Paint shops that coat car bodies and bumpers need a six-axis painting robot arm that carries an electrostatic rotary bell. Manual spraying exposes people to solvent and isocyanate, and it varies from part to part. The shops run ten circulating colours of two-component paint and change colour between bodies, so each change should waste little paint and time. Nothing may drag over wet work. The arm stands on existing booth plinths and is hosed with solvent when it is cleaned. The bell is bought: it is held by an M110 x 1.5 ring nut and needs eleven air and fluid lines, a cable and an optical fibre. The controller has its own cabinet outside the booth.

The maker builds robots and has its own machine shop. No tool for a single part may cost more than 40,000 euros, and two fitters with a hoist assemble each arm.

| Item | Target or limit |
|---|---|
| Payload | 15 kg, 300 mm ahead of the faceplate and 50 mm off its axis |
| Further load | 150 N on each of the two arm links |
| Load moments, axes 4 / 5 / 6 | 65 / 55 / 11.5 N m |
| Reach, first axis to faceplate | at least 2.6 m |
| Travel | axis 1 ±140°; each wrist axis ±450° |
| Speed, axes 1 to 3 | 160°/s |
| Speed, axes 4 / 5 / 6 | 375 / 430 / 545°/s |
| Repeatability | ±0.5 mm |
| Mass with paint equipment | at most 600 kg |
| Plinth | four M20 anchors on a 460 mm square; feet within 600 mm square |
| Area | zone 1, IEC 60079 |
| Paint pressure | 20 bar |
| Supply | 400 V three-phase |
| Volume | 400 a year |
| Cost to build, without bell and cabinet | 30,000 euros |

# The design

**What the long arm costs at the shoulder**

Reach comes first. I make both links 1,400 mm and put the faceplate 82 mm beyond the wrist point, which gives 2,882 mm. At the required 2.6 m the elbow then still stands about 51° short of straight, so the arm can move in and out there.

The hard load case is the arm held level. My mass estimates are 87 kg for the upper arm, 62 kg for the elbow, 24 kg for the forearm and 19 kg for the wrist. With the payload and both link loads, the moment at J2 is (87×0.55 + 62×1.4 + 24×2.15 + 19×2.75 + 15×3.18 + 15×1.9 + 15×0.7) × 9.81, or 3.2 kN m. Weighed parts must confirm it.

J1 and J2 get the same drive: a 30 N m servo, a 26:94 spur pair and a 37:1 hollow cycloidal reducer, 134:1 in all. At 85% efficiency it gives 30 × 133.8 × 0.85 = 3.4 kN m, and the reducer is rated at 3.5. Top speed needs 26.7 × 133.8 = 3,567 rpm of the motor's 3,600. Full torque at that speed would take an 11 kW motor. The cost aim decides for 4.5 kW, with full torque only to 1,430 rpm, or 64°/s at the joint. I come back to that in the check.

J3 needs about 0.76 kN m. A smaller drive of the same pattern gives 1.08.

Twelve M16 screws on a 108 mm radius hold each large output. At 100 kN preload and 0.15 friction they carry 12 × 100 × 0.108 × 0.15 = 19 kN m, against a peak of 7.4.

**An arm hung on the side**

An upper arm between two cheeks would be stiff, but the base that joins the cheeks would block its swing. I hang the arm on the turret's left and bring the forearm back to the middle plane. J2 then travels ±140°, and the wrist stays in line with J1.

The pedestal does not move, so it is grey iron. The turret, upper arm, elbow housing and wrist bodies are A356. Die-casting tools of this size would break the tooling limit, and welded boxes would need much labour for the curved, closed rooms. Sand castings need only patterns and cores. They ask for draft, rounded corners and bosses where screws go. The three large ones must be ordered heat-treated. The forearm is the same section from end to end, so it is a 6063 extrusion with 5 mm walls: three cells for shafts around a channel for hoses.

**Motors among solvent vapour**

Flameproof motors would be heavy and would still leave every plug to protect. I put ordinary servos in pressurised rooms in the turret and elbow instead. Purge air blows out at the J2 and J3 motors and returns through the hollow joints to a relief valve on the pedestal. A switch proves 50 Pa. Covers meet metal to metal, with sponge gaskets in steps inside the screws.

The power, brake and encoder harness runs through the same hollow joints. Clips on the J2 and J3 axes spread the twist: 140° over 335 mm and 165° over 385 mm, both under 430° a metre. PTFE liners keep the harness off the steel tubes.

**A wrist with a hole through it**

Hoses outside the wrist would swing over wet paint, so the bell's lines go through the middle. Two bends of 45° would be gentle on them, but could tip the faceplate only 90° from the forearm. Two of 70° tip it up to 140°. The way through is 56 mm wide, and the lines fill about an eighth of it.

Three wrist motors with gearheads weigh 11.9 kg. Out at the wrist they would add about 140 N m at J2, about two thirds of the margin left there. They sit in the elbow and drive three long shafts. Pinions of 19 teeth turn three 85-tooth ring gears on nested sleeves, and bevel rings carry the motion round the bends. The same 2.4 N m servo with gearheads of 12, 10 and 8:1 gives 109, 91 and 73 N m. With the wrist in its worst position the payload lies about 0.44 m off the J4 axis and asks 147 × 0.44 = 65 N m, the brief's figure. The wrist's own weight comes on top, still within the drive. The gears are tempered or case-hardened steel, hobbed or milled and then hardened.

The bell's lines must twist with the wrist. Lying loose over 1.84 m, they take 540° at 293° a metre, without rotary joints. A twisting test must show that they last, and the harness too.

**Keeping the colours close to the bell**

Valves on the turret would leave about 2.5 m more hose to flush, some 49 ml at 5 mm bore. I put a stack of six anodised aluminium blocks on the forearm: ten colour valves, one for solvent and one for air. Each valve shuts in the wall of one smooth 6 mm passage. Two gear pumps on a shelf meter paint and hardener into a mixer. From there 2.44 m of 3 mm hose, 17 ml, runs to the bell. At 20 bar a joint between blocks is pushed apart by 2 N/mm² × 82 mm² = 163 N, which two M5 tie rods hold easily.

Supply hoses stay outside the purged rooms, so that a leak cannot fill them with solvent. Rubber-lined clamps carry them from turret to elbow.

**Building it and getting back in**

Each main drive is built on a bench with its motor and bolted in as a unit. The turret goes onto the pedestal, then come the upper arm, the elbow and the forearm. The wrist is built separately, because ground shims set its bevels, and then slides over the pinions. The harness follows, then covers, paint equipment and bell.

For service, the cable box slides back along its cables and bares the connectors and the encoders' backup cell. The bell comes off by its ring nut, and its lines stay on a manifold on the robot.

**Check against the brief**

The model that follows does not yet have the changes asked for below; the end stops hold up its release.

- Payload and link loads: not shown. Held level, J2 needs 3.2 of 3.4 kN m, too close on estimated masses, so the parts must be weighed before release. The bell counts as part of the payload, and the pumps and valves count against the forearm's further load, if the buyer agrees.
- Load moments: met, with 109, 91 and 73 N m. J5's moment also loads the J4 drive, but one payload cannot bring both to full value against it. It lies at most 0.44 m from where the two axes cross, and they cross at 70°, so it asks at most 65 × 2 × sin 35° = 75 N m of that drive. That leaves 34 N m for the wrist's own weight, which asks 19 × 9.81 × 0.106 × 1.15 = 23 N m even with all of it at the second bend.
- Reach: met, 2.88 m.
- Travel: met, ±160° at J1 and ±540° on each wrist axis alone. The hoses limit the sum of the three wrist axes to 540°, so two cannot both turn 450° the same way; the buyer has yet to say whether that will do.
- Speed, axes 1 to 3: missed at the worst place. At 160°/s J2 has 1.4 kN m of continuous torque and J3 0.67, so the laden, level arm must move more slowly. Power leaves J2 4.5 × 0.85 / 3.2 = 1.2 rad/s, or 68°/s, and J3 140°/s: will the buyer accept that, or pay for 11 kW at J2 and a larger motor at J3, with the plugs, leads and motor rooms that they need?
- Speed, axes 4 to 6: met for one axis at a time, at no more than 3,355 rpm. J4 and J5 together, in the unfavourable sense, would ask 6,000 rpm of the J5 motor, so this is missed for combined moves. Will the buyer accept that the controller then holds J4 and J5 to 480°/s in sum, and all three axes to 600°/s?
- Repeatability: to be tested, and at risk by the sums. The 0.1 mm backlash at J4's ring gear can show as 0.1 / 63.75 × 400 = 0.6 mm at a point 400 mm off that axis when the load reverses. J5's ring gear and bevels add (0.1 / 63.75 + 0.05 / 60) × 380 = 0.9 mm. Together they can pass the 1 mm band, so both trains need less play, say by split ring gears, before the test.
- Mass: not shown until the arm is weighed; the estimate is 545 of 600 kg.
- Plinth: met, with M20 holes on 460 mm and feet 544 mm square.
- Zone 1: to be tested and certified.
- Paint pressure: to be tested at 20 bar.
- Colour change: not shown. The stack holds 8.5 ml and the bell's hose 17, with pump, regulator and mixer on top; a flushing trial must measure paint lost and time.
- Washing: to be tested. Ketones and esters swell the FKM cover gaskets, and hydrocarbons the EPDM clamp liners, so a soak in the shops' solvents must clear them or pick other rubbers.
- Wet work: no hose hangs outside beyond the forearm's valves, but the loops at the elbow must be tried through the whole travel.
- Supply: met, with 400 V servos.
- Volume and tooling: sand patterns and one extrusion die suit 400 a year; the tools are not costed, nor is assembly by two fitters with a hoist tried.
- Cost: not costed; parts and tools must be priced before release. The shared J1 and J2 drive, the 4.5 kW motors, one servo type for the wrist and sand castings serve it.

Two weak spots remain. Motor peaks exceed the nominal ratings of the main reducers and, before losses, of the J4 and J5 gearheads, so their short-time ratings need confirming. And a crush cup at a J1 or J2 end stop takes about 1.3 kJ, while the outstretched arm at full speed carries about 2.7, so the brakes must take the rest. If they fail the arm breaks through, so longer cups must stop it alone; they have to be worked out and crash-tested, J3's too. At about twice the length they cost J1 and J2 some 14° each way, of which J1 has 20° to spare. Their tips also swing wider, so the back of the pedestal's rim and the skirt round J2 must make room for them.

design.py (build123d, millimetres) builds the pieces and their assembly, and ends with product, the parts list, where each made piece names the folder of its shop programs. Its other words: bodies: what moves as one, the first standing still; joins: how the copies of a body hold; joints: a tree, each at 0 in the pose drawn; couples: gears, screws, belts and cables; order: each copy with the way it comes from, and how far; show: about six seconds of the product at work; stands: false if it is held, hung or bolted down; mounted: what a wall, door or bench holds; carries: the load of its use; yearly: how many are made in a year; spec: the ratings, loads, sizes and flows of such a product; drives: what moves each axis; tools: tool points with their payload; harnesses: wires and cables with their ends, holds and runs, cut to length. Part 1 of 6:

FILE: design.py
"""Six-axis painting robot on a floor pedestal, with hollow wrist, colour changer, two pumps and rotary bell."""

import math
from bisect import bisect
from collections import defaultdict, namedtuple
from contextlib import contextmanager
from functools import cache
from itertools import accumulate
from types import SimpleNamespace as Sizes

from build123d import *


# ---------------------------------------------------------------- ways to state sizes

PITCH = {3: 0.5, 4: 0.7, 5: 0.8, 6: 1, 8: 1.25, 10: 1.5, 12: 1.75, 16: 2, 20: 2.5}
CLEARANCE = {3: 3.4, 4: 4.5, 5: 5.5, 6: 6.6, 8: 9, 10: 11, 12: 13.5, 16: 17.5, 20: 22}
CAP_HEAD = {3: (5.5, 2.5), 4: (7, 3), 5: (8.5, 4), 6: (10, 5), 8: (13, 6), 10: (16, 8), 12: (18, 10), 16: (24, 14), 20: (30, 17)}
COUNTERBORE = {3: 6, 4: 7.5, 5: 9.5, 6: 11, 8: 14, 10: 17, 12: 20, 16: 26}
WASHERS = {10: (10.5, 20, 2), 16: (17, 30, 3), 20: (21, 37, 3)}
SERRATED = {5: (5.3, 10, 0.6), 6: (6.4, 11, 0.7)}  # DIN 6798 A, pressed flat; their seats are masked bare for the earth bond
DRILL_POINT = 140
EDGE_BREAK = 0.3  # cut edges that a hand meets are chamfered or tumbled, and are drawn square
DRAFT = 1.5
SLOPE = math.tan(math.radians(DRAFT))
X, Y, Z = Vector(1, 0, 0), Vector(0, 1, 0), Vector(0, 0, 1)

Holes = namedtuple("Holes", "spots along d depth thread pitch length seat_d seat_depth reamed", defaults=(0, 0, 0, 0, 0, False))


def sin(angle):
    return math.sin(math.radians(angle))


def cos(angle):
    return math.cos(math.radians(angle))


def tapped(spots, along, m, length, pitch=None, depth=None):
    """Threads of the given length, drilled three pitches deeper."""
    pitch = pitch or PITCH[m]
    return Holes([Vector(s) for s in spots], along, round(m - pitch + 0.01, 1), depth or length + 3 * pitch, m, pitch, length)


def cleared(spots, along, m, depth, sunk=0):
    """Clearance holes, counterbored if the heads are sunk."""
    return Holes([Vector(s) for s in spots], along, CLEARANCE[m], depth, seat_d=COUNTERBORE[m] if sunk else 0, seat_depth=sunk)


def plain(spots, along, d, depth, reamed=False):
    return Holes([Vector(s) for s in spots], along, d, depth, reamed=reamed)


def fluted(spots, along, d, depth):
    """Flat-bottomed holes, and ways to screw heads."""
    return Holes(spots, along, 0, depth, seat_d=d, seat_depth=depth)


def grease_port(spots, along, depth):
    return tapped(spots, along, 12, 14, pitch=1.5, depth=depth)


def gauge_hole(radius, angle, z, frame=Location()):
    """One on each side of a joint; a two-pin mastering gauge enters both only at the axis's zero"""
    return plain(seen_from(frame, ring(radius, [angle], z)), -turned(frame, Vector(cos(angle), sin(angle))), 4, 5, reamed=True)


def around(count, first=0):
    return [first + 360 * k / count for k in range(count)]


def ring(radius, angles, z=0, x=0):
    return [Vector(x + radius * cos(a), radius * sin(a), z) for a in angles]


def at_x(x, spots):
    return [Vector(x, y, z) for y, z in spots]


def at_y(y, spots):
    return [Vector(x, y, z) for x, z in spots]


def at_z(z, spots):
    return [Vector(x, y, z) for x, y in spots]


def seen_from(frame, spots):
    return [(frame * Pos(s)).position for s in spots]


def turned(frame, way):
    return (frame * Pos(way)).position - frame.position


def and_below(half):
    """The upper half of an outline or pattern, and its mirror image."""
    return half + [(u, -v, *rest) for u, v, *rest in half[::-1] if v]


def and_left(half):
    """The right half of an outline or pattern, and its mirror image."""
    return half + [(-u, *rest) for u, *rest in half[::-1] if u]


def oblong(u0, u1, v0, v1, r=0):
    return [(u1, v0, r), (u1, v1, r), (u0, v1, r), (u0, v0, r)]


def axes(origin, x_dir, z_dir):
    return Plane(origin=origin, x_dir=x_dir, z_dir=z_dir).location


def side(y):
    return Plane.XZ.offset(-y)


def level(z):
    return Plane.XY.offset(z)


def front(x):
    return Plane.YZ.offset(x)


# ---------------------------------------------------------------- axes and pose
# Each link has X forward, Y to the robot's left and Z up when the upper arm is upright and the forearm level.

SHOULDER_HEIGHT, ARM_LENGTH, FOREARM_LENGTH = 820, 1400, 1400
WRIST_BEND, WRIST_SPAN, FACEPLATE = 70, 106, 82
WRIST_X = FOREARM_LENGTH - WRIST_SPAN * cos(WRIST_BEND)  # where J4 meets J5
POSE = {"J1": 32, "J2": 21, "J3": 95.5, "J4": -6, "J5": 54, "J6": -8}  # J3 counts from the stretched arm
TRAVEL = {"J1": 160, "J2": 140, "J3": 165, "J4": 540, "J5": 540, "J6": 540}
SPEED = {"J1": 160, "J2": 160, "J3": 160, "J4": 375, "J5": 430, "J6": 545}

TURRET = Rot(0, 0, 180)
BASE = TURRET * Rot(0, 0, -POSE["J1"])
ARM = TURRET * Pos(0, 0, SHOULDER_HEIGHT) * Rot(0, POSE["J2"], 0)
FORE = ARM * Pos(0, 0, ARM_LENGTH) * Rot(0, POSE["J3"] - 90, 0)

# Round pieces of the wrist have Z along their axis, counted from where two axes meet, and X toward the mesh.
OBLIQUE = Vector(cos(WRIST_BEND), 0, -sin(WRIST_BEND))
INSIDE_BEND = Vector(-sin(WRIST_BEND), 0, -cos(WRIST_BEND))
BACK, DOWN = axes((0, 0, 0), -Z, -X), axes((0, 0, 0), INSIDE_BEND, OBLIQUE)
UP, OUT = axes((0, 0, 0), -INSIDE_BEND, -OBLIQUE), axes((0, 0, 0), Z, X)
ROOT_IN_FORE = Pos(WRIST_X, 0, 0) * BACK
ROOT = FORE * ROOT_IN_FORE
WRIST_1 = FORE * Pos(WRIST_X, 0, 0) * Rot(POSE["J4"], 0, 0)
HUB_5 = WRIST_1 * DOWN * Rot(0, 0, POSE["J5"])
WRIST_2 = HUB_5 * Pos(0, 0, WRIST_SPAN) * DOWN.inverse()
TOOL = WRIST_2 * OUT * Rot(0, 0, POSE["J6"])

# ---------------------------------------------------------------- servos
# Z runs back from the flange; stack: where stator, brake and encoder end; grams: stator, rotor, brake, encoder.

MAIN_SERVO = Sizes(name="Main", rating="AC servo motor 400 V 4.5 kW, 30 N m to 1430 rpm and constant power to 3600 rpm, with 24 V brake, absolute encoder and shaft seal, 142 flange", torque=(30, 65), amps=16,
                   size=142, waist=144, plate=14, pilot=130, pcd=165, bolt=10, stack=(196, 246, 284), shaft=28, key=(8, 7), hub=(6, 51), nut=(20, 32, 6), grams=(10500, 4800, 2300, 500))
ELBOW_SERVO = Sizes(name="J3", rating="AC servo motor 400 V 2.2 kW, 9.5 N m to 2200 rpm and constant power to 3600 rpm, with 24 V brake, absolute encoder and shaft seal, 104 flange", torque=(9.5, 21), amps=5,
                    size=104, waist=99, plate=11, pilot=95, pcd=115, bolt=8, stack=(142, 184, 214), shaft=19, key=(6, 6), hub=(5, 42), nut=(15, 25, 5), grams=(4000, 1700, 1100, 300))
WRIST_SERVO = Sizes(name="Wrist", rating="AC servo motor 400 V 0.75 kW 2.4 N m, to 3600 rpm, with 24 V brake and absolute encoder, 70 flange", torque=(2.4, 5), amps=2,
                    size=70, waist=64, plate=8, pilot=60, pcd=75, bolt=5, stack=(100, 132, 154), shaft=14, key=(5, 5), hub=(3, 26), nut=None, grams=(1600, 600, 450, 150))
PILOT_HEIGHT = 3
SOCKET_HEIGHT, SOCKET_OFFSET = 10, 11
EFFICIENCY = 0.85

# ---------------------------------------------------------------- drives of J1, J2 and J3
# Z runs from the reducer's output face toward the motor, which stands on +X. J1 and J2 share every piece.

CENTRE_TEETH, PINION_TEETH, REDUCER_RATIO = 94, 26, 37
BACKLASH = 0.2  # of the mesh, half from each gear; 0.2 arc minutes at the joint
MAIN_RATIO = REDUCER_RATIO * CENTRE_TEETH / PINION_TEETH
CASE_ANGLES = OUTPUT_ANGLES = around(12, 15)
MOUNT_ANGLES, DOWEL_ANGLES, OUTPUT_DOWEL_ANGLE, GREASE_ANGLES = CASE_ANGLES[1:-1], (120, 270), 0, (60, 240)
GAUGE_ANGLE = 270
OUTPUT_PILOT = 4
SEAT_PLAY, WRIST_PLAY, REDUCER_PLAY = 0.02, 0.05, 0.08  # of pilots, on the radius
# A pilot or a round dowel places each flange, and a diamond pin clocks it. Toward its partner a pin of 8 or 12 gives 0.11 each way, and the smaller ones 0.07 and 0.045.
# The bolts carry the torque by friction: 19 kN m at the outputs of J1 and J2, 5 kN m at that of J3.
DIAMOND_PINS = {"Output dowel": (12, 12, 10, 0.05), "Link diamond pin": (8, 12, 10, 0.05), "Small diamond pin": (6, 10, 5, 0.03), "Wrist diamond pin": (4, 6, 5, 0.02)}  # diameter, shank, head, head's undersize
DIAMOND_LAND, DIAMOND_WAIST = 0.2, 0.75  # in diameters
DIAMOND_PRESS = 0.02  # the shanks are p6, in H7 holes
K5, SMALL_K5, N7, SHRUNK = 0.007, 0.005, 0.01, 0.025  # interference on the radius: bearing journals, bearing seats, shrunk-on gears
# An end stop is a pin in the gear housing with a mild steel cup on each side. One degree past the range a cup meets a lug, crushes, and is then changed.
# A main cup gives 24 mm. A J3 cup gives 11.5 mm, as it folds down round the low head of a button screw.
# head, shank: diameter and length; cup: outside, bore and length; centre: of the cups, off the housing's face.
MAIN_STOP = Sizes(radius=194, head=(30, 26), shank=(28, 55), flats=20, cup=(25, 18, 43), floor=4, centre=13, screw=(6, 12), screw_kind="ISO4762")
ELBOW_STOP = Sizes(radius=144, head=(20, 20), shank=(18, 40), flats=14, cup=(16, 12, 18), floor=2, centre=11.5, screw=(5, 8), screw_kind="ISO7380")
OVERRUN, PRESSED = 1, 0.02  # degrees; steel pressed into aluminium, on the radius
BIG = Sizes(name="Main", rating="hollow cycloidal reducer 356 mm, 37:1, 3500 N m, with main bearings", grams=(22000, 27000, 2000), servo=MAIN_SERVO, module=2,
            carrier_r=135, case_r=152, flange_r=178, flange=(40, 66), back=92, case_bolt=(12, 50, 166), output_bolt=(16, 55, 108), output_dowel="Output dowel", seal=(308, 2.5),
            input_r=75, gear=(106, 126), gear_bolt=(8, 20, 62), deck=(130, 156), bearing=(80, 100, 10), tube=(65, 59), tube_bolt_r=44, lip_seal=(65, 85, 10),
            housing_r=216, mount_bolt=(12, 80, 197), mount_sunk=32, stop=MAIN_STOP, stop_angles=(90, 180), posts=[(-50, -28), (-160, 28)], drain_angle=90)
SMALL = Sizes(name="J3", rating="hollow cycloidal reducer 240 mm, 37:1, 1100 N m, with main bearings", grams=(7000, 8500, 800), servo=ELBOW_SERVO, module=1.5,
              carrier_r=90, case_r=101, flange_r=120, flange=(28, 46), back=66, case_bolt=(8, 35, 111), output_bolt=(10, 35, 72), output_dowel="Link diamond pin", seal=(204, 2),
              input_r=57, gear=(77, 92), gear_bolt=(6, 16, 47), deck=(95, 118), bearing=(60, 78, 10), tube=(48, 43), tube_bolt_r=34, lip_seal=(48, 62, 8),
              housing_r=156, mount_bolt=(10, 60, 140), mount_sunk=29, stop=ELBOW_STOP, stop_angles=(180,), posts=[(-46, -4)], drain_angle=60)
TUBE_FLANGE, TUBE_CORD = (7, 12), 2.5
# New grease goes in at a gear housing, passes the spur gears, the cycloid stage and the main bearings, and drives the old out through the reducer's output and its link.
DRAIN_D, DRAIN_INSET, DRAIN_GLAND = 8, 11, (12.5, 1.6)
BARB, LINER_PLAY = 0.35, 0.1  # of the PTFE liners, on the radius
POST_LENGTH, POST_STUD = 120, 10
CLIPS, CLIP_X = {"Trunk clip": 23, "Arm clip": 17, "Hose clip": 23}, 28  # bores, and how far each lies from its screw
# An angle on a post holds the harness beside the J2 and J3 motors, so that it twists over 335 and 385 mm of their axes: under 430 degrees a metre
ANGLE_REACH, ANGLE_RISE, ANGLE_EDGE = 50 - CLIPS["Arm clip"] / 2 - 3, 70, 13


def centre_distance(drive):
    return drive.module * (CENTRE_TEETH + PINION_TEETH) / 2


def lug_half(joint, stop, out, beside=0):
    """Half the width of a stop lug, so far out from its joint's axis; its faces meet the cups flat."""
    angle = 180 - TRAVEL[joint] - OVERRUN
    return (out * sin(angle) - stop.flats / 2 - stop.cup[2] + beside) / cos(angle)


# ---------------------------------------------------------------- pedestal

FOOT_PITCH, FOOT_EDGE, FOOT_INNER, FOOT_HEIGHT = 460, 272, 150, 30
FEET = [(x * FOOT_PITCH / 2, y * FOOT_PITCH / 2) for x in (1, -1) for y in (1, -1)]  # four M20 floor bolts
LEVELLING_SCREWS = [(x * 205, y * 258) for x in (1, -1) for y in (1, -1)]
PEDESTAL_FLOOR, PEDESTAL_WALL, PEDESTAL_TOP, PEDESTAL_BACK = 18, 13, 272, -265
PEDESTAL_ROWS = [(PEDESTAL_FLOOR, 256, 182, 250, 180, 226), (80, 251, 180, 245, 170, 223), (145, 240, 171, 234, 154, 218), (210, 223, 154, 218, 131, 210),
                 (PEDESTAL_TOP, 200, 128, 197, 102, 199)]  # z, front, front corner, side, rear corner, back
J1_FACE, J1_WEB = 234, 26  # reducer seat and the deck under it
HORN_TOP, REAR_BLOCK = 297, 135
RIB_WIDTH, RIB_HEIGHT = 46, 8
HATCH = oblong(-182, 128, -140, 140, 50)  # underside
HATCH_SCREWS = and_below([(142, 60), (75, 154), (-20, 154), (-122, 154), (-196, 60)])
CABLE_WINDOW = oblong(-70, 70, 62, 178, 16)
BOX_HALF, BOX_Z, BOX_DEPTH, BOX_WALL = 88, (40, 268), 80, 9
BOX_FLANGE, ENTRY_PAD = (3, 12), (6, 4)  # how far each stands out all round, and its height
BOX_SCREWS = and_left([(77, BOX_Z[0] + 11), (77, BOX_Z[1] - 11)])
BOX_TAG = (-30, 261)  # a blind thread for a tag
ENTRY_PLATE, ENTRY_WINDOW = oblong(-66, 66, 72, 202, 8), oblong(-48, 48, 88, 186, 12)
ENTRY_SCREWS = and_left([(57, 82), (57, 192)])
# On the box and its panel, places are given from behind: to the robot's right, and up.
PANEL, PANEL_SCREWS = oblong(-56, 56, 51, 191, 5), and_left([(44, 56), (44, 185)])
BASE_SOCKETS = {  # body: the cut-out; pitch: of its two screws
    "power": Sizes(kind="Mega-Fit 2x5", rating="600 V 20 A", body=(33, 16), pitch=44, at=(24, 92), turn=0),
    "wrist": Sizes(kind="Mini-Fit 2x12", rating="600 V 9 A", body=(54, 12), pitch=63.5, at=(0, 140), turn=90),
    "brake": Sizes(kind="Mini-Fit 2x6", rating="600 V 9 A", body=(29, 12), pitch=40, at=(34, 150), turn=90),
    "signal": Sizes(kind="D-sub 37", rating="125 V 3 A, metal shell and screen clamp", body=(55, 10), pitch=63.5, at=(-34, 140), turn=90),
}
GLANDS = {"power": (22, 104), "wrist": (0, 152), "brake": (34, 160), "signal": (-34, 142)}
AIR_GLANDS, AIR_UNIONS, INTERLOCK_GLAND = [(-14, 98), (-39, 102)], [(-16, 88), (-42, 90)], (-28, 176)
VENT_AT, VENT_R, VENT_BOLT_R = (148, 186), 55, 40
SWITCH_AT, EARTH_AT, INNER_EARTH_AT = (108, 66), (110, 102), (-67, 190)
BOARD_AT, BOARD_SIZE, BOARD_STANDOFF = (0, 222), (110, 48, 1.6), 8
BOARD_HOLES = [(x * (BOARD_SIZE[0] / 2 - 5), y * (BOARD_SIZE[1] / 2 - 5)) for x in (1, -1) for y in (1, -1)]
CELL_HOLDER_HOLES = [(10.4, 9), (27.4, 9)]
TRUNK_CLIP_Z, TRUNK_BRACKET_X, TRUNK_FEET = 140, CLIPS["Trunk clip"] / 2 + 3, [(48, 14), (48, 42)]

# ---------------------------------------------------------------- sheet and gaskets

SHEET, THICK_SHEET, THIN_PLATE, PLATE = 3.04, 4.76, 6.35, 9.53  # stock gauges
COARSE_M6 = 7  # ISO 273 clearance, for holes that the laser cuts in plate
# Each cover is screwed down metal to metal. Its gasket of closed-cell FKM sponge lies in a step round the opening, inside the screws
GASKET, SQUEEZED, GASKET_WIDTH = 3, 2, 6
RIM_THICKNESS, RIM_BOSS_R = 12, 7  # the cast rims under the turret's cover and the elbow's lid are cored out between their screws

# ---------------------------------------------------------------- turret

TURRET_FLOOR = J1_FACE + BIG.deck[1]
TURRET_HALF, TURRET_CROWN, TURRET_FRONT, TURRET_BACK, TURRET_PARTING, TURRET_WALL = 235, 249, 160, -258, 70, 10
J2_SEAT = 140
J2_FACE = J2_SEAT + BIG.deck[1]
PAD_X, PAD_TOP, PAD_FACE = (104, 230), 478, 205
SLANT, SLANT_FOOT = 28, (0, -254, 467)  # joint of the motor cover
SLANTED = Plane(origin=SLANT_FOOT, x_dir=X, z_dir=(0, -cos(SLANT), sin(SLANT)))
DOME_FLANGE, DOME_WALL = 8, 6
DOME_ROWS = [(2, -206, 206, 26, 652), (70, -203, 203, 58, 638), (139, -195, 195, 102, 604), (185, -182, 182, 146, 560), (216, -158, 158, 200, 508), (234, -112, 112, 262, 452), (240, -45, 45, 326, 394)]
DOME_SCREWS = and_left([(70, 12), (196, 26), (216, 160), (217, 300), (218, 440), (176, 570), (66, 654)])
TURRET_CLAMP, TURRET_CLAMP_FACE = (-236, 530), 172
TURRET_CLAMP_SCREWS = [(-196, 556), (-212, 592)]
EAR_AT, CAP_AT = (-270, 610), (-169, 978)

J1_ON_BASE = axes((0, 0, J1_FACE), -Y, Z)
J2_ON_ARM = axes((0, J2_FACE, 0), Z, -Y)
J2_ON_TURRET = Pos(0, 0, SHOULDER_HEIGHT) * J2_ON_ARM

# ---------------------------------------------------------------- upper arm

ARM_INNER, ARM_PARTING, ARM_OUTER, ARM_LAND, ARM_WALL = 253, 300, 395, 398, 10
ELBOW_SIDE = 150
J3_FACE = ELBOW_SIDE + SMALL.deck[1]
J2_WEB, J3_WEB = 24, 18
ARM_OUTLINE = [(0, 0, 214), (460, 274, -320), (0, ARM_LENGTH, 136), (-460, 274, -320)]  # x, z, radius; hollow if negative
SHOULDER_COVER = [(0, 0, 208), (454, 272, -321), (115, 285, 18), (-115, 285, 18), (-454, 272, -321)]
ELBOW_COVER = [(0, ARM_LENGTH - 2, 120), (-88, 1220, 34), (88, 1220, 34)]
COVER_RIM = 26
SHOULDER_SCREWS = and_left([(195 * sin(a), -195 * cos(a)) for a in (20, 60, 100)] + [(138, 167), (72, 290)])
ELBOW_SCREWS = and_left([(64, 1199), (108, 1312), (101, 1434), (0, 1505)])
J2_SKIRT, J3_SKIRT = (229, 233), (132, 225)  # radius, y
J3_LUG = (185, 126)  # its ends, from the J3 axis
CLAMP_LEVELS, CLAMP_PLATE = (388, 1034), (224, 76)
ARM_PAD, ARM_PAD_HALF = oblong(-152, -133, 438, 488, 8), 18  # on the arm's back
CLAMP_PLATE_SCREWS = [(x, z) for x in (-100, 100) for z in (-28, 28)]
STAND_WIDTH, STAND_RISE, STAND_X, STAND_SCREWS, STAND_CLAMP = 44, 26, (-68, -30, 66), [(-47, -12), (-47, 12)], 22
J3_ON_FORE = axes((0, J3_FACE, 0), -X, -Y)
J3_ON_ARM = Pos(0, 0, ARM_LENGTH) * J3_ON_FORE

# ---------------------------------------------------------------- elbow and forearm

ELBOW_FRONT, ELBOW_PARTING, ELBOW_RIM, ELBOW_WALL, BULKHEAD = 240, 60, -128, 8, 25
ELBOW_OUTLINE = and_below([(305, 115, 40), (115, 160, 220), (-232, 160, 156)])
ELBOW_TAPER = [(ELBOW_PARTING, 0), (-10, 4), (-75, 13), (ELBOW_RIM - 4, 27)]  # y, and how far the outline has drawn in
ELBOW_LID = and_below([(233, 106, 24), (112, 134, 194), (-206, 134, 130)])
ELBOW_LID_SCREWS = and_below([(222, 45), (190, 105), (70, 123), (-55, 123), (-165, 83), (-195, 0)])
LID_FLANGE, LID_HEIGHT, LID_WALL, LID_RIM = 6, 26, 5, 22
MOTOR_WINDOW = and_below([(116, 92, 6), (15, 92, 10), (15, 112, 6), (-63, 112, 16), (-63, 66, 16), (-90, 39, 16), (-116, 39, 6)])
BULKHEAD_OUTLINE = and_below([(ELBOW_SIDE, 129, 8), (-30, 127, 200), (ELBOW_RIM, 104, 8)])
BULKHEAD_SCREWS = and_below([(130, 0), (130, 106), (50, 110), (-92, 78)])
BEAM_OUTLINE = and_below([(-42, 14, 30), (-20, 44, 20), (20, 44, 18), (20, 101, 22), (-44, 101, 34), (-106, 14, 34)])
BEAM_WALL = 5
BEAM_SCREWS, BEAM_DOWELS = and_below([(8, 71), (-66, 48)]), and_below([(-46, 34)])
SHAFT_CIRCLE, SHAFT_ANGLES = 78, {"J4": 162, "J5": 90, "J6": 18}  # about the wrist's axis, from below
SHAFTS = {joint: (-SHAFT_CIRCLE * sin(a), -SHAFT_CIRCLE * cos(a)) for joint, a in SHAFT_ANGLES.items()}
GEARHEAD_LENGTH, GEARHEAD_PILOT, GEARHEAD_RATIO = 62, 40, {"J4": 12, "J5": 10, "J6": 8}
GEARHEAD_NOSE, PILOT_GLAND = 5, (45.4, 1.6)  # length of the pilots, and the counterbore for their O-rings
STUB, STUB_KEY = 14, (5, 5, 25)  # DIN 6885 shaft ends of pinions and pumps
SPLINE, SPLINE_PLAY, SPLINE_LENGTH = (16, 0.8, 18), 0.03, 30  # DIN 5480 shaft ends of the gearheads: diameter, module, teeth
TUBE_D, TUBE_WALL, TUBE_LENGTH = 28, 2, 773
HUB_LENGTH, HUB_FIT, HUB_SPIGOT, HUB_GRIP = 44, 31, 16, 0.015

# ---------------------------------------------------------------- wrist

WRIST_BORE = 70
RING_MODULE, RING_TEETH, SHAFT_TEETH = 1.5, 85, 19
RING_TIP = RING_MODULE * (RING_TEETH + 2) / 2
RINGS = {"J4": (118, 136), "J5": (138, 148), "J6": (150, 160)}
BEVEL_MODULE, BEVEL_CONE = 2.5, (180 - WRIST_BEND) / 2
OUTER_BEVEL, INNER_BEVEL = (48, 9), (38, 8)  # teeth, face width
# The spur teeth run as hobbed and hardened. Pilot (H6/g5, 0.03), pinion seat (0.02), bearing fits (0.01) and a ring out of round (0.05) close a mesh by 0.08 at most.
# At J5 and J6 the play of the sleeves' rear bearings takes the pilot's place: 0.09 at most.
SPUR_BACKLASH, ROOT_PLAY = 0.1, 0.02
# The bevels are lapped in pairs after hardening, and each pair is set by a shim that is ground to suit; the lapping is left out
BEVEL_BACKLASH, SHIM = 0.05, 1
SHIMS = {"J5 shim": (130.4, 135.6), "Sleeve shim": (80.4, 86), "Spindle shim": (90.4, 96)}  # bore, outside
ROOT_NOSE, ROOT_BACK, ROOT_R, NOSE_R, NOSE_BAND, ROOT_BORE = 57, 176, 112, 94, 78, 96.5
END_FLANGE = (162, 196)
BEAM_X = (ELBOW_FRONT + BULKHEAD, WRIST_X - END_FLANGE[1])
ROOT_BOLT_R, ROOT_ANGLES, ROOT_GRIP = 104, [a + b for a in (0, 180) for b in (28, 52, 128, 152)], 12
ROOT_DOWEL, ROOT_GREASE = ring(ROOT_BOLT_R, [90], ROOT_BACK), ring(86, (205, 335), END_FLANGE[1])  # grease goes in below and comes out above
J4_FACE, J4_BEARING, J4_BOLT_R, J4_RING_BOLT_R = 56, 76, 77, 83
J5_BEARING, J5_HUB_END, J5_BOLT_R = 50, 62, 55
J5_ANGLES, J5_DOWEL_ANGLES = around(6, -30), (120, 240)  # the first two screws lie under the barrel, and go in through its mouth
J6_BEARING, TOOL_BOLT_R = 53, 40
THIN, NIP = 8, 0.2  # section of the wrist's bearings; what clamps a ring stands off its own face by the nip
KNUCKLE_R, KNUCKLE_WALL, BARREL_R, NECK_FLANGE = 77, 12, 62, 18
J5_CAP = Sizes(outer=KNUCKLE_R, track=63, bolt_r=72.5)
J6_CAP = Sizes(outer=BARREL_R, track=48, bolt_r=57.5)
CAP_THICKNESS, CAP_ANGLES = 7, around(8, 22.5)
TRACK_WIDTH, TRACK_WALL = CAP_THICKNESS + 1, 3  # of the hardened rings that the J5 and J6 seals run on
SLEEVE_KEY, TAIL_TRACK = (4, 4, 9), 39.95  # the bearings pass clear over the tail seal's track
TOOL_THREAD = (110, 1.5)
HOSE_WAY, HOSE_BEND, HOSE_LEGS, PISTON_SEAL = 56, 44, (52, 38), (62.5, WRIST_BORE, 3)
HOSE_ELBOW_PLAY = 0.4  # on the radius; sintered nylon scatters, and swells with heat and damp
WRIST_DOWEL = (4, 12)

# ---------------------------------------------------------------- bearings: kind; bore, outside and width; grams

PINION_BEARING, NEEDLE_BEARING, NOSE_BEARING = (15, 32, 9), (20, 28, 16), (12, 19, 12)
QUILL_D, QUILL_COLLAR, QUILL_END = 32, 38, 254
# The J4 pinion lies furthest from the end flange, so its needle bearing stands ahead of the teeth, in a bridge. X runs from the wrist's axis through the pinion.
ON_BRIDGE, J4_SHANK = Rot(0, 0, SHAFT_ANGLES["J4"]), 24
NOSE_SHOULDER, NOSE_SHOULDER_D = 104.5, 17
BRIDGE_HEAD, BRIDGE_ROOM_R = (103, NOSE_SHOULDER + NOSE_BEARING[2]), 17
BRIDGE_OUTLINE = and_below([(90.8, 13, 40), (83.5, 36, 4), (66, 36, 4)])
BRIDGE_SCREWS, BRIDGE_DOWELS = and_below([(80, 29)]), and_below([(83.5, 20.5)])
BEARINGS = {
    "Main gear bearing": ("deep-groove ball bearing 6816 C3", BIG.bearing, 150),
    "J3 gear bearing": ("deep-groove ball bearing 6812 C3", SMALL.bearing, 105),
    "Pinion bearing": ("sealed deep-groove ball bearing 6002-2RS C3", PINION_BEARING, 30),
    "J4 bearing": ("crossed-roller bearing RA14008", (140, 156, THIN), 190),
    "J5 bearing": ("crossed-roller bearing RA12008", (120, 136, THIN), 170),
    "J6 bearing": ("crossed-roller bearing RA9008", (90, 106, THIN), 120),
    "J5 sleeve bearing": ("crossed-roller bearing CRBS1108 with one-piece rings", (110, 126, THIN), 150),
    "Inner wrist bearing": ("thin-section four-point ball bearing K08008XP0", (80, 96, THIN), 100),
}


# Interference on the radius, of journal and seat. A thin ring passes it on to its raceway, so the clamped crossed rollers slide on both rings (h5, H6),
# and the other thin bearings have one ring lightly pressed. Every ring beside a shim comes off by hand.
SLIDING, LIGHT = -0.005, 0.005
THIN_FITS = {"J4 bearing": (SLIDING, SLIDING), "J5 bearing": (SLIDING, SLIDING), "J6 bearing": (SLIDING, SLIDING), "J5 sleeve bearing": (LIGHT, SLIDING), "Inner wrist bearing": (SLIDING, LIGHT)}


def fits_of(name):
    """A pinion's ball bearing slides into its quill, between a shoulder and a circlip."""
    return THIN_FITS.get(name, (SMALL_K5, SLIDING) if name == "Pinion bearing" else (K5, N7))


def journal_of(name):
    """Radius of the journal in a bearing."""
    return BEARINGS[name][1][0] / 2 + fits_of(name)[0]


def seat_of(name):
    """Radius of the seat round a bearing."""
    return BEARINGS[name][1][1] / 2 - fits_of(name)[1]


# ---------------------------------------------------------------- paint equipment

CLAMP_BORE, CLAMP_SIZE, CLAMP_PITCH = 54, (84, 30, 31), 68
CLAMP_RUBBER, CLAMP_FLARE = 3, 10  # the liners close to 48 mm on a bundle of 49.5
BRACKET_SCREWS, BRACKET_JOINT, FORE_CLAMP, FORE_CLAMP_TILT = [(168, 128), (204, 119)], [(340, 172), (338, 226)], (392, 264), 4
BRACKET_SPARES, BEAM_SPARES = [(352, 157), (380, 157)], [(816, -71), (1035, -71)]  # holes and threads for further equipment
PUMPS, PUMP_X, PUMP_SIZE, PUMP_SERVO_PCD = [(82, 58), (82, -58)], (372, 456), 60, 70
SHELF_X, SHELF_THICKNESS = (350, 478), 32
PUMP_SCREWS = [(386, -18), (442, 18)]
SHELF_SCREWS = [(x, z) for x in (361, 467) for z in (-71, 71)]
STACK_X, BLOCKS, BLOCK_SIZE, STACK_Z = 590, 6, (52, 44, 62), 60
VALVE_PLATE = oblong(562, 930, 8, 98, 8)
VALVE_PLATE_SCREWS, HOSE_CLIP_AT, PLATE_EARTH_AT = [(574, 71), (918, 71)], (820, 18), (574, 44)
GUIDE_BORE, HOSE_GUIDES = 34, [(640, 22), (917, 22)]  # under the valve plate; the bell's lines turn and slide in them
BLOCK_SCREWS, VALVE_X = [(13, -21), (39, -21)], (24, 40)
TIE_RODS, TIE_ROD_LENGTH = [(36, -6), (8, 24)], 330
BEAM_FACE = 20
BELL_NECK, BELL_ANGLE, BELL_HEAD = 300, 60, 128
FITTING_HEIGHT, FITTING_REACH, VALVE_REACH, HOSE_STOP = 16, 12, 12, 2
VALVE_NOSE = (5, 20)  # diameter and reach; the valve shuts at its tip, in the wall of the passage
CABLE_D, SMALL_CABLE_D, INTERLOCK_D, AIR_D = 18, 14, 5.3, 10
PASSAGE_D, PORT_GLAND = 6, (10.2, 1.6)  # a face seal hugs its passage


# ---------------------------------------------------------------- sketches and features


def rounded(corners, inset=0):
    """The face inside corners (u, v, radius), listed anticlockwise, drawn in by inset."""
    points, arcs = [Vector(c[0], c[1]) for c in corners], []
    for k, corner in enumerate(corners):
        come, go = (points[k] - points[k - 1]).normalized(), (points[(k + 1) % len(points)] - points[k]).normalized()
        turn = math.atan2(come.cross(go).Z, come.dot(go))
        inward = Z.cross(come + go).normalized()
        tip = points[k] + inward * (inset / math.cos(turn / 2))
        radius = max(corner[2] - math.copysign(1, turn) * inset, 3 if inset else 0) if len(corner) > 2 and corner[2] else 0
        reach = radius * abs(math.tan(turn / 2))
        arcs.append((tip - come * reach, tip + inward * math.copysign(radius / math.cos(turn / 2) - radius, turn), tip + go * reach))
    return joined(arcs)


def belted(circles, inset=0):
    """The face inside a belt laid anticlockwise round circles (u, v, radius), and outside those of negative radius."""
    wheels = [(Vector(u, v), max(r - inset, 6) if r > 0 else r - inset) for u, v, r in circles]
    normals = []
    for (a, ra), (b, rb) in zip(wheels, wheels[1:] + wheels[:1]):
        normals.append(math.atan2((b - a).Y, (b - a).X) - math.acos((ra - rb) / (b - a).length))
    arcs = []
    for k, (centre, r) in enumerate(wheels):
        sweep_angle = (normals[k] - normals[k - 1]) % math.copysign(math.tau, r)
        arcs.append([centre + Vector(math.cos(a), math.sin(a)) * r for a in (normals[k - 1] + sweep_angle * f for f in (0, 0.5, 1))])
    return joined(arcs)


def joined(arcs):
    edges = []
    for (start, middle, end), following in zip(arcs, arcs[1:] + arcs[:1]):
        if (end - start).length > 1e-4:
            edges.append(Edge.make_three_point_arc(start, middle, end))
        if (following[0] - end).length > 1e-4:
            edges.append(Edge.make_line(end, following[0]))
    return Face(Wire(edges))


def disc(radius, u=0, v=0):
    return Pos(u, v) * Face(Wire.make_circle(radius))


def broken(profile):
    """A profile's points (r, z); a third number chamfers that corner."""
    points = []
    for k, (r, z, *chamfer_size) in enumerate(profile):
        if not chamfer_size:
            points.append((r, z))
            continue
        for other in (profile[k - 1], profile[(k + 1) % len(profile)]):
            share = chamfer_size[0] / math.dist((r, z), other[:2])
            points.append((r + (other[0] - r) * share, z + (other[1] - z) * share))
    return points


def half_section(profile):
    return Face(Wire.make_polygon([(r, 0, z) for r, z in broken(profile)]))


def spun(profile):
    return Solid.revolve(half_section(profile), 360, Axis.Z)


def rod(radius, z0, z1, x=0, y=0):
    return Solid.make_cylinder(radius, z1 - z0, Plane((x, y, z0)))


def block(x0, x1, y0, y1, z0, z1):
    return Solid.make_box(x1 - x0, y1 - y0, z1 - z0, Plane((x0, y0, z0)))


def prism(face, plane, a, b):
    """The face carried from plane(a) to plane(b)."""
    return Solid.extrude(plane(a) * face, plane(b).origin - plane(a).origin)


def drafted(sketch, plane, stations, parting, edges=(0, 0), inset=0):
    """sketch(inset) carried through the stations, drawing in by the draft away from the parting; edges: radii at its two ends."""
    solid = Solid.make_loft([plane(s) * sketch(inset + SLOPE * abs(s - parting)).outer_wire() for s in stations], ruled=True)
    for station, radius in zip((stations[0], stations[-1]), edges):
        if radius:
            end = min(solid.faces().filter_by(plane(station)), key=lambda f: abs(plane(station).to_local_coords(f.center()).Z))
            solid = solid.fillet(radius, end.edges())
    return solid


def outlined(corners):
    return lambda inset: rounded(corners, inset)


def circled(radius, u=0, v=0):
    return lambda inset: disc(radius - inset, u, v)


def drill(patterns):
    """Cuts hole patterns into the part that is being built. Threads are plain, at their major diameter."""
    for h in patterns.values():
        steps = [(h.seat_d / 2, h.seat_depth)] * bool(h.seat_d) + [(h.thread / 2, h.length)] * bool(h.thread) + [(h.d / 2, h.depth)] * bool(h.d)
        profile, top = [(0, -0.5)], -0.5
        for radius, bottom in steps:
            profile += [(radius, top), (radius, bottom)]
            top = bottom
        cutter = spun(profile + [(0, h.depth + h.d / 2 * cos(DRILL_POINT / 2) / sin(DRILL_POINT / 2))])
        add([Plane(spot, z_dir=h.along) * cutter for spot in h.spots], mode=Mode.SUBTRACT)


def pierced(face, *patterns):
    """A flat blank with round holes: (diameter, places), ..."""
    return Face(face.outer_wire(), face.inner_wires() + [disc(d / 2, *spot).outer_wire() for d, spots in patterns for spot in spots])


def framed(outer, inner):
    return Face(outer.outer_wire(), [inner.outer_wire()])


def key_shape(size, seat_r, z):
    """A DIN 6885 A key (width, height, length) on +X of a shaft, sunk three fifths of its height, its middle at z."""
    width, height, length = size
    return prism(rounded(oblong(-width / 2, width / 2, z - length / 2, z + length / 2, width / 2)), front, seat_r - 0.6 * height, seat_r + 0.4 * height)


def keyway_top(size, seat_r):
    return seat_r + 0.4 * size[1] + 0.3


def keyway(size, seat_r, z0, z1):
    return block(0, keyway_top(size, seat_r), -size[0] / 2, size[0] / 2, z0, z1)


def tooth_half_angle(module, teeth, radius, backlash):
    """Half the angle that a 20 degree involute tooth spans at this radius, in radians."""
    base = module * teeth / 2 * cos(20)
    involute = lambda a: math.tan(a) - a
    return (math.pi - backlash / module) / 2 / teeth + involute(math.radians(20)) - involute(math.acos(min(base / radius, 1)))


def spur_gaps(module, teeth, z0, z1, backlash=SPUR_BACKLASH):
    """What the hob takes from a blank. A tooth stands on +X."""
    root, tip = module * (teeth / 2 - 1.25), module * (teeth / 2 + 1) + 0.05
    start = max(root, module * teeth / 2 * cos(20))
    point = lambda k, hand, r: Vector(r, 0).rotate(Axis.Z, 360 * k / teeth + hand * math.degrees(tooth_half_angle(module, teeth, r, backlash)))
    arcs = []
    for k in range(teeth):
        flank = [[root] * 3] * (start > root) + [[start, (start + tip) / 2, tip]]
        arcs += [[point(k, -1, r) for r in radii] for radii in flank] + [[point(k, 1, r) for r in radii[::-1]] for radii in flank[::-1]]
    return prism(framed(disc(tip + 1), joined(arcs)), level, z0, z1)


def bevel_point(bevel, height, back=0):
    """(r, z) of a point at this height over the pitch cone at the heel, carried toward the apex by back."""
    cone = BEVEL_MODULE * bevel[0] / 2 / sin(BEVEL_CONE)
    share = 1 - back / cone
    return (cone * sin(BEVEL_CONE) + height * cos(BEVEL_CONE)) * share, (cone * cos(BEVEL_CONE) - height * sin(BEVEL_CONE)) * share


def bevel_blank(bevel, bore_r, z, *lead_in):
    """The profile of a ring bevel, from its bore over toe and tip to z on its rim."""
    under, toe, heel = bevel_point(bevel, -1.7 * BEVEL_MODULE, bevel[1]), bevel_point(bevel, BEVEL_MODULE, bevel[1]), bevel_point(bevel, BEVEL_MODULE)
    return [(bore_r, under[1], *lead_in), under, toe, heel, (heel[0], z)]


def bevel_flank(bevel, height):
    """A point of the flank beside the gap on +X, on the back cone (Tredgold's tooth)."""
    teeth = bevel[0] / cos(BEVEL_CONE)
    half_gap = (math.pi / teeth - tooth_half_angle(BEVEL_MODULE, teeth, BEVEL_MODULE * teeth / 2 + height, BEVEL_BACKLASH)) / cos(BEVEL_CONE)
    r, z = bevel_point(bevel, height)
    return Vector(r, r * math.tan(half_gap), z)


def bevel_gaps(bevel):
    """The gaps of a straight bevel; every line of their flanks runs to the apex."""
    left = [bevel_flank(bevel, h * BEVEL_MODULE) for h in (-1.25, 0, 1.2)]
    right = [Vector(p.X, -p.Y, p.Z) for p in left[::-1]]
    gap = Solid.make_loft([joined([[p * share for p in left], [p * share for p in right]]).outer_wire() for share in (0.82, 1.09)], ruled=True)
    return [Rot(0, 0, a) * gap for a in around(bevel[0])]


def full_oval(h, u0, u1, v0, v1, above=2.35, below=5.0, widest=0.6):
    """A closed curve at height h that is round above its widest line and nearly square below."""
    middle, fine = v0 + (v1 - v0) * widest, []
    for a in around(720, -90):
        power, high = (above, v1 - middle) if sin(a) > 0 else (below, v0 - middle)
        fine.append(Vector((u0 + u1) / 2 + (u1 - u0) / 2 * math.copysign(abs(cos(a)) ** (2 / power), cos(a)), middle + high * abs(sin(a)) ** (2 / power), h))
    fine.append(fine[0])
    run = [0, *accumulate((b - a).length for a, b in zip(fine, fine[1:]))]
    spots = [(bisect(run, s) - 1, s) for s in (run[-1] * k / 28 for k in range(28))]
    return Wire([Edge.make_spline([fine[i] + (fine[i + 1] - fine[i]) * ((s - run[i]) / (run[i + 1] - run[i])) for i, s in spots], periodic=True, parameters=list(range(29)))])


def lathed(profile, patterns=None):
    """A round piece with its holes."""
    with BuildPart() as piece:
        revolve(half_section(profile), Axis.Z)
        drill(patterns or {})
    return piece.part


def flat(blank, thickness):
    with BuildPart() as piece:
        extrude(blank, thickness, dir=Z)
    return piece.part


def gasket_step(opening):
    """The outline of the step round an opening: its sketch, and how far that is drawn in."""
    sketch, inset = opening
    return sketch(inset - GASKET_WIDTH)


def make_gasket(opening):
    sketch, inset = opening
    return flat(framed(gasket_step(opening), sketch(inset)), GASKET)


def motor_window(drive, z0, z1, bore_r):
    """The opening in a link through which a drive's motor and cables pass."""
    half, reach = drive.servo.size / 2 + 4, centre_distance(drive) + drive.servo.size / 2 + 3
    notch = rounded(and_below([(reach, half * 0.8, 4), (reach - half * 0.2, half, 4), (0, half, 4)]))
    return prism((disc(bore_r) + notch).faces()[0], level, z0, z1)


def mount_holes(drive, frame):
    """Threads and dowel holes of the link that carries a gear housing."""
    m, _, radius = drive.mount_bolt
    spots = lambda angles: seen_from(frame, ring(radius, angles, drive.deck[1]))
    return tapped(spots(MOUNT_ANGLES), turned(frame, Z), m, 2 * m + 1), plain(spots(DOWEL_ANGLES), turned(frame, Z), 8, 13, reamed=True)


def output_holes(drive, frame, web):
    """Holes of the link that is bolted to a reducer's output, spot-faced 2 deep for washers."""
    m, _, radius = drive.output_bolt
    return cleared(seen_from(frame, ring(radius, OUTPUT_ANGLES, -web - 2)), turned(frame, Z), m, web + 3, sunk=2)._replace(seat_d=WASHERS[m][1] + 2)


def output_dowel_hole(drive, frame=Location(), way=-Z):
    """For the diamond pin that clocks a link on its reducer in one way only."""
    d, shank, *_ = DIAMOND_PINS[drive.output_dowel]
    return plain(seen_from(frame, ring(drive.output_bolt[2], [OUTPUT_DOWEL_ANGLE])), turned(frame, way), d, shank + 1, reamed=True)


def drain_spot(drive, frame=Location(), z=0):
    return seen_from(frame, ring(drive.carrier_r - DRAIN_INSET, [drive.drain_angle], z))


def drain_passage(drive, frame, depth):
    """Meets the grease hole of a reducer's output on an O-ring."""
    return plain(drain_spot(drive, frame), turned(frame, -Z), DRAIN_D, depth)._replace(seat_d=DRAIN_GLAND[0], seat_depth=DRAIN_GLAND[1])


def drain_port(drive, frame, web):
    """Behind a link's cover; it takes a drain hose while the grease is changed."""
    return grease_port(drain_spot(drive, frame, -web - 2), turned(frame, Z), 16.5)


def output_seat(drive):
    """The pilot recess for a reducer's output."""
    r = drive.carrier_r + REDUCER_PLAY
    return spun([(0, 0), (r, 0), (r, OUTPUT_PILOT + 1), (0, OUTPUT_PILOT + 1)])


# ---------------------------------------------------------------- pedestal
# Each casting is a body less a room; stock is what the foundry leaves on the faces that are machined.

DRAIN_PAD, DRAIN_PAD_Z, DRAIN_Z = oblong(190, 222, -16, 16, 6), (180, 238), J1_FACE - J1_WEB / 2  # J1's grease outlet, at the front


def pedestal_plan(row, inset=0):
    z, nose, corner, flank, haunch, back = row
    return level(z) * rounded(and_below([(nose, nose * 0.52, 45), (corner, flank, 26), (-haunch, flank, 70), (-back, flank * 0.49, 45)]), inset)


def pedestal_rib(row, hand):
    """A section of the rib that climbs each flank from its front foot."""
    z, _, corner, flank, *_ = row
    crest, back = flank + RIB_HEIGHT, corner - RIB_WIDTH
    section = [(corner + 2, flank - 10), (corner - 4, crest, 8), (back, crest, 14), (back - 3 * RIB_HEIGHT, flank - 6)]
    return level(z) * rounded([(x, hand * y, *r) for x, y, *r in section[::hand]])


@cache
def pedestal_body(stock=0):
    with BuildPart() as body:
        loft([pedestal_plan(row) for row in PEDESTAL_ROWS])
        for hand in (1, -1):
            loft([pedestal_rib(row, hand) for row in PEDESTAL_ROWS])
        for a in around(4):
            foot = [(FOOT_EDGE, FOOT_INNER + 28, 24), (FOOT_EDGE, FOOT_EDGE, 42), (FOOT_INNER, FOOT_EDGE, 24), (FOOT_INNER - 18, 186, 8), (190, FOOT_INNER, 8)]
            if a % 180:
                foot = [(v, u, r) for u, v, r in foot[::-1]]
            add(Rot(0, 0, a) * drafted(outlined(foot), level, (-stock, PEDESTAL_FLOOR, FOOT_HEIGHT + 2), PEDESTAL_FLOOR, (0, 4)))
        add([drafted(circled(21, *spot), level, (FOOT_HEIGHT, FOOT_HEIGHT + 3), FOOT_HEIGHT + 3) for spot in FEET], mode=Mode.SUBTRACT)
        add(drafted(outlined(oblong(PEDESTAL_BACK - 12, -120, -REAR_BLOCK - 5, REAR_BLOCK + 5, 10)), level, (PEDESTAL_FLOOR, HORN_TOP), PEDESTAL_FLOOR))
        add(prism(disc(VENT_R, *VENT_AT), front, PEDESTAL_BACK - 12, -120))
        add(drafted(outlined(DRAIN_PAD), level, DRAIN_PAD_Z, DRAIN_PAD_Z[0], (0, 4), inset=SLOPE * (DRAIN_PAD_Z[0] - DRAIN_Z)))
        add(block(-400, PEDESTAL_BACK - stock, -REAR_BLOCK - 10, REAR_BLOCK + 10, 0, 400), mode=Mode.SUBTRACT)
        add(block(-400, PEDESTAL_BACK - stock, 0, 300, 100, 400), mode=Mode.SUBTRACT)
        # The turret's skirt clears two horns at the back; the rim is notched ahead of them.
        add(drafted(circled(BIG.housing_r + 5), level, (PEDESTAL_TOP, HORN_TOP + 5), HORN_TOP), mode=Mode.SUBTRACT)
        add(prism(rounded([(90, PEDESTAL_TOP, 5), (93, 320), (-93, 320), (-90, PEDESTAL_TOP, 5)]), front, -300, -150), mode=Mode.SUBTRACT)
        for a in (128, 232):
            add(Rot(0, 0, a) * prism(rounded([(24, 248, 6), (34, PEDESTAL_TOP + 1), (-34, PEDESTAL_TOP + 1), (-24, 248, 6)]), front, 150, 250), mode=Mode.SUBTRACT)
        add(drafted(circled(BIG.flange_r + 5), level, (J1_FACE + OUTPUT_PILOT, HORN_TOP), HORN_TOP, (5, 0)), mode=Mode.SUBTRACT)
        add(drafted(outlined(HATCH), level, (HATCH_TOP - stock, PEDESTAL_FLOOR), PEDESTAL_FLOOR, inset=-25))
    return body.part


@cache
def pedestal_room():
    """Cable room under the deck, with its hatch, window and vent"""
    with BuildPart() as room:
        loft([pedestal_plan(row, PEDESTAL_WALL) for row in PEDESTAL_ROWS])
        add(prism(rounded(oblong(PEDESTAL_BACK + 18, -100, 14 - REAR_BLOCK, REAR_BLOCK - 14, 8)), level, 0, 300))
        add(block(-400, 400, -400, 400, PEDESTAL_FLOOR + 17, J1_FACE - J1_WEB - 2), mode=Mode.INTERSECT)
        add(prism(rounded(HATCH), level, -40, 60))
        add(rod(62, 100, HORN_TOP))
        add(prism(rounded(CABLE_WINDOW), front, PEDESTAL_BACK - 30, -200))
        add(prism(disc(17, *VENT_AT), front, PEDESTAL_BACK - 30, -100))
    return room.part


HATCH_OPENING, HATCH_TOP = (outlined(HATCH), 0), PEDESTAL_FLOOR - 2
STOP_SPAN, STOP_SUNK, STOP_HEIGHT = (188, 218), 16, 26
STOP_OUTLINE, STOP_SCREWS = oblong(-STOP_SPAN[1], -STOP_SPAN[0], -50, 50, 11), and_below([(-sum(STOP_SPAN) / 2, 35)])

PEDESTAL_HOLES = {
    "feet": cleared(at_z(0, FEET), Z, 20, FOOT_HEIGHT + 1),
    "levelling": tapped(at_z(FOOT_HEIGHT + 2, LEVELLING_SCREWS), -Z, 10, FOOT_HEIGHT + 9),
    "output": output_holes(BIG, J1_ON_BASE, J1_WEB),
    "dowel": output_dowel_hole(BIG, J1_ON_BASE),
    "drain": drain_passage(BIG, J1_ON_BASE, J1_WEB / 2 - 2),
    "drain port": grease_port([(DRAIN_PAD[0][0], 0, DRAIN_Z)], -X, DRAIN_PAD[0][0] - BIG.carrier_r + DRAIN_INSET + 5),
    "hatch": tapped(at_z(HATCH_TOP, HATCH_SCREWS), Z, 6, 12),
    "stop": tapped(at_z(PEDESTAL_TOP - STOP_SUNK, STOP_SCREWS), -Z, 10, 22),
    "panel": tapped(at_x(PEDESTAL_BACK, PANEL_SCREWS), X, 4, 11),
    "box": tapped(at_x(PEDESTAL_BACK, BOX_SCREWS), X, 6, 12),
    "vent": tapped([Vector(PEDESTAL_BACK, VENT_AT[0] + p.X, VENT_AT[1] + p.Y) for p in ring(VENT_BOLT_R, around(4, 45))], X, 5, 11),
    "switch": tapped(at_x(PEDESTAL_BACK, [SWITCH_AT]), X, 16, 24, pitch=1.5),
    "earth": tapped(at_x(PEDESTAL_BACK, [EARTH_AT, INNER_EARTH_AT]), X, 8, 11),
    "board": tapped([(PEDESTAL_BACK, BOARD_AT[0] + y, BOARD_AT[1] + z) for y, z in BOARD_HOLES], X, 3, 8),
}


def make_pedestal():
    with BuildPart() as pedestal:
        add(pedestal_body())
        add(pedestal_room(), mode=Mode.SUBTRACT)
        add(J1_ON_BASE * output_seat(BIG), mode=Mode.SUBTRACT)
        extrude(level(HATCH_TOP) * gasket_step(HATCH_OPENING), SQUEEZED, both=True, mode=Mode.SUBTRACT)
        extrude(level(PEDESTAL_TOP) * rounded(STOP_OUTLINE), STOP_SUNK, both=True, mode=Mode.SUBTRACT)
        drill(PEDESTAL_HOLES)
    return pedestal.part


STOP_LUG = and_below([(-out, lug_half("J1", MAIN_STOP, out), 1) for out in STOP_SPAN])
STOP_HOLES = {"screws": cleared(at_z(0, STOP_SCREWS), -Z, 10, STOP_SUNK + 1, sunk=10), "gauge": gauge_hole(STOP_SPAN[1], 180, STOP_HEIGHT / 2)}


def make_j1_stop():
    """Its foot is let into the pedestal, so that the blow goes into the iron and not into the screws."""
    with BuildPart() as stop:
        extrude(rounded(STOP_OUTLINE, REDUCER_PLAY), STOP_SUNK, dir=-Z)
        extrude(rounded(STOP_LUG, REDUCER_PLAY), STOP_HEIGHT, dir=Z)
        drill(STOP_HOLES)
    return stop.part


HATCH_HOLES = {"bracket": tapped(at_z(PLATE, TRUNK_FEET), -Z, 6, 12)}


def make_hatch_cover():
    with BuildPart() as cover:
        extrude(pierced(rounded(HATCH, -24), (COARSE_M6, HATCH_SCREWS)), PLATE, dir=Z)
        drill(HATCH_HOLES)
    return cover.part


# The cable box has X across, Y up and Z away from the pedestal.
BOX_OUTLINE, BOX_BACK = oblong(-BOX_HALF, BOX_HALF, *BOX_Z, 9), BOX_DEPTH - ENTRY_PAD[1]
BOX_HOLES = {"mount": cleared(at_z(BOX_BACK, BOX_SCREWS), -Z, 6, BOX_BACK + 1, sunk=36), "plate": tapped(at_z(BOX_DEPTH, ENTRY_SCREWS), -Z, 5, 12),
             "tag": tapped(at_z(BOX_BACK, [BOX_TAG]), -Z, 5, 7)}


def box_inside(inset):
    w, low, high, boss = BOX_HALF - BOX_WALL, BOX_Z[0] + BOX_WALL, BOX_Z[1] - BOX_WALL, 15
    return rounded(and_left([(w - boss, low, 5), (w - boss, low + boss, 9), (w, low + boss, 5), (w, high - boss, 5), (w - boss, high - boss, 9), (w - boss, high, 5)]), inset)


BOX_OPENING, ENTRY_OPENING = (box_inside, 0), (outlined(ENTRY_WINDOW), 0)


def cable_box_body(stock):
    with BuildPart() as body:
        add(drafted(outlined(BOX_OUTLINE), level, (-stock, BOX_BACK), -3, (0, 2)))
        add(drafted(outlined(BOX_OUTLINE), level, (-stock, BOX_FLANGE[1]), -3, (0, 1.5), inset=-BOX_FLANGE[0]))
        add(drafted(outlined(ENTRY_PLATE), level, (BOX_BACK, BOX_DEPTH + stock), BOX_BACK, inset=-ENTRY_PAD[0]))
    return body.part


def cable_box_casting(stock=0):
    with BuildPart() as box:
        add(cable_box_body(stock))
        add(drafted(box_inside, level, (-4, BOX_DEPTH - 10), -4, (0, 2.5)), mode=Mode.SUBTRACT)
        add(drafted(outlined(ENTRY_WINDOW), level, (BOX_DEPTH - 12, BOX_DEPTH + 4), BOX_DEPTH - 12), mode=Mode.SUBTRACT)
    return box.part


def make_cable_box():
    """With its glands slackened it slides back along the cables, and bares the connector panel, the board and its cell."""
    with BuildPart() as box:
        add(cable_box_casting())
        for z, opening in ((0, BOX_OPENING), (BOX_DEPTH, ENTRY_OPENING)):
            extrude(level(z) * gasket_step(opening), SQUEEZED, both=True, mode=Mode.SUBTRACT)
        drill(BOX_HOLES)
    return box.part


POWER_GLAND, *SMALL_GLANDS = GLANDS.values()
ENTRY_HOLES = {"power": tapped(at_z(PLATE, [POWER_GLAND]), -Z, 25, 13, pitch=1.5), "cables": tapped(at_z(PLATE, SMALL_GLANDS), -Z, 20, 13, pitch=1.5),
               "air": tapped(at_z(PLATE, AIR_GLANDS), -Z, 16, 13, pitch=1.5), "interlock": tapped(at_z(PLATE, [INTERLOCK_GLAND]), -Z, 12, 13, pitch=1.5),
               "screws": cleared(at_z(PLATE, ENTRY_SCREWS), -Z, 5, 11)}


def make_entry_plate():
    return tapped_plate(rounded(ENTRY_PLATE), PLATE, ENTRY_HOLES)


def on_panel(socket):
    return Pos(*socket.at) * Rot(0, 0, socket.turn)


def socket_screws(socket):
    return [Vector(hand * socket.pitch / 2, 0) for hand in (1, -1)]


def make_connector_panel():
    """Lies over the pedestal's window, inside the cable box, and comes out on the harness's slack"""
    with BuildPart() as panel:
        with BuildSketch():
            add(pierced(rounded(PANEL), (CLEARANCE[4], PANEL_SCREWS), (CLEARANCE[16], AIR_UNIONS)))
            for socket in BASE_SOCKETS.values():
                with Locations(on_panel(socket)):
                    RectangleRounded(*socket.body, 1, mode=Mode.SUBTRACT)
                    with Locations(socket_screws(socket)):
                        Circle(CLEARANCE[3] / 2, mode=Mode.SUBTRACT)
        extrude(amount=SHEET)
    return panel.part


BRACKET_FOOT, BRACKET_HALF, BRACKET_HEIGHT = 42, 24, TRUNK_CLIP_Z - HATCH_TOP + 14
TRUNK_BRACKET_HOLES = {"clip": tapped([(0, 0, TRUNK_CLIP_Z - HATCH_TOP)], X, 8, THICK_SHEET + 2.5)}
TRUNK_BRACKET_FEET = [(x - TRUNK_BRACKET_X, y - CLIP_X) for x, y in TRUNK_FEET]
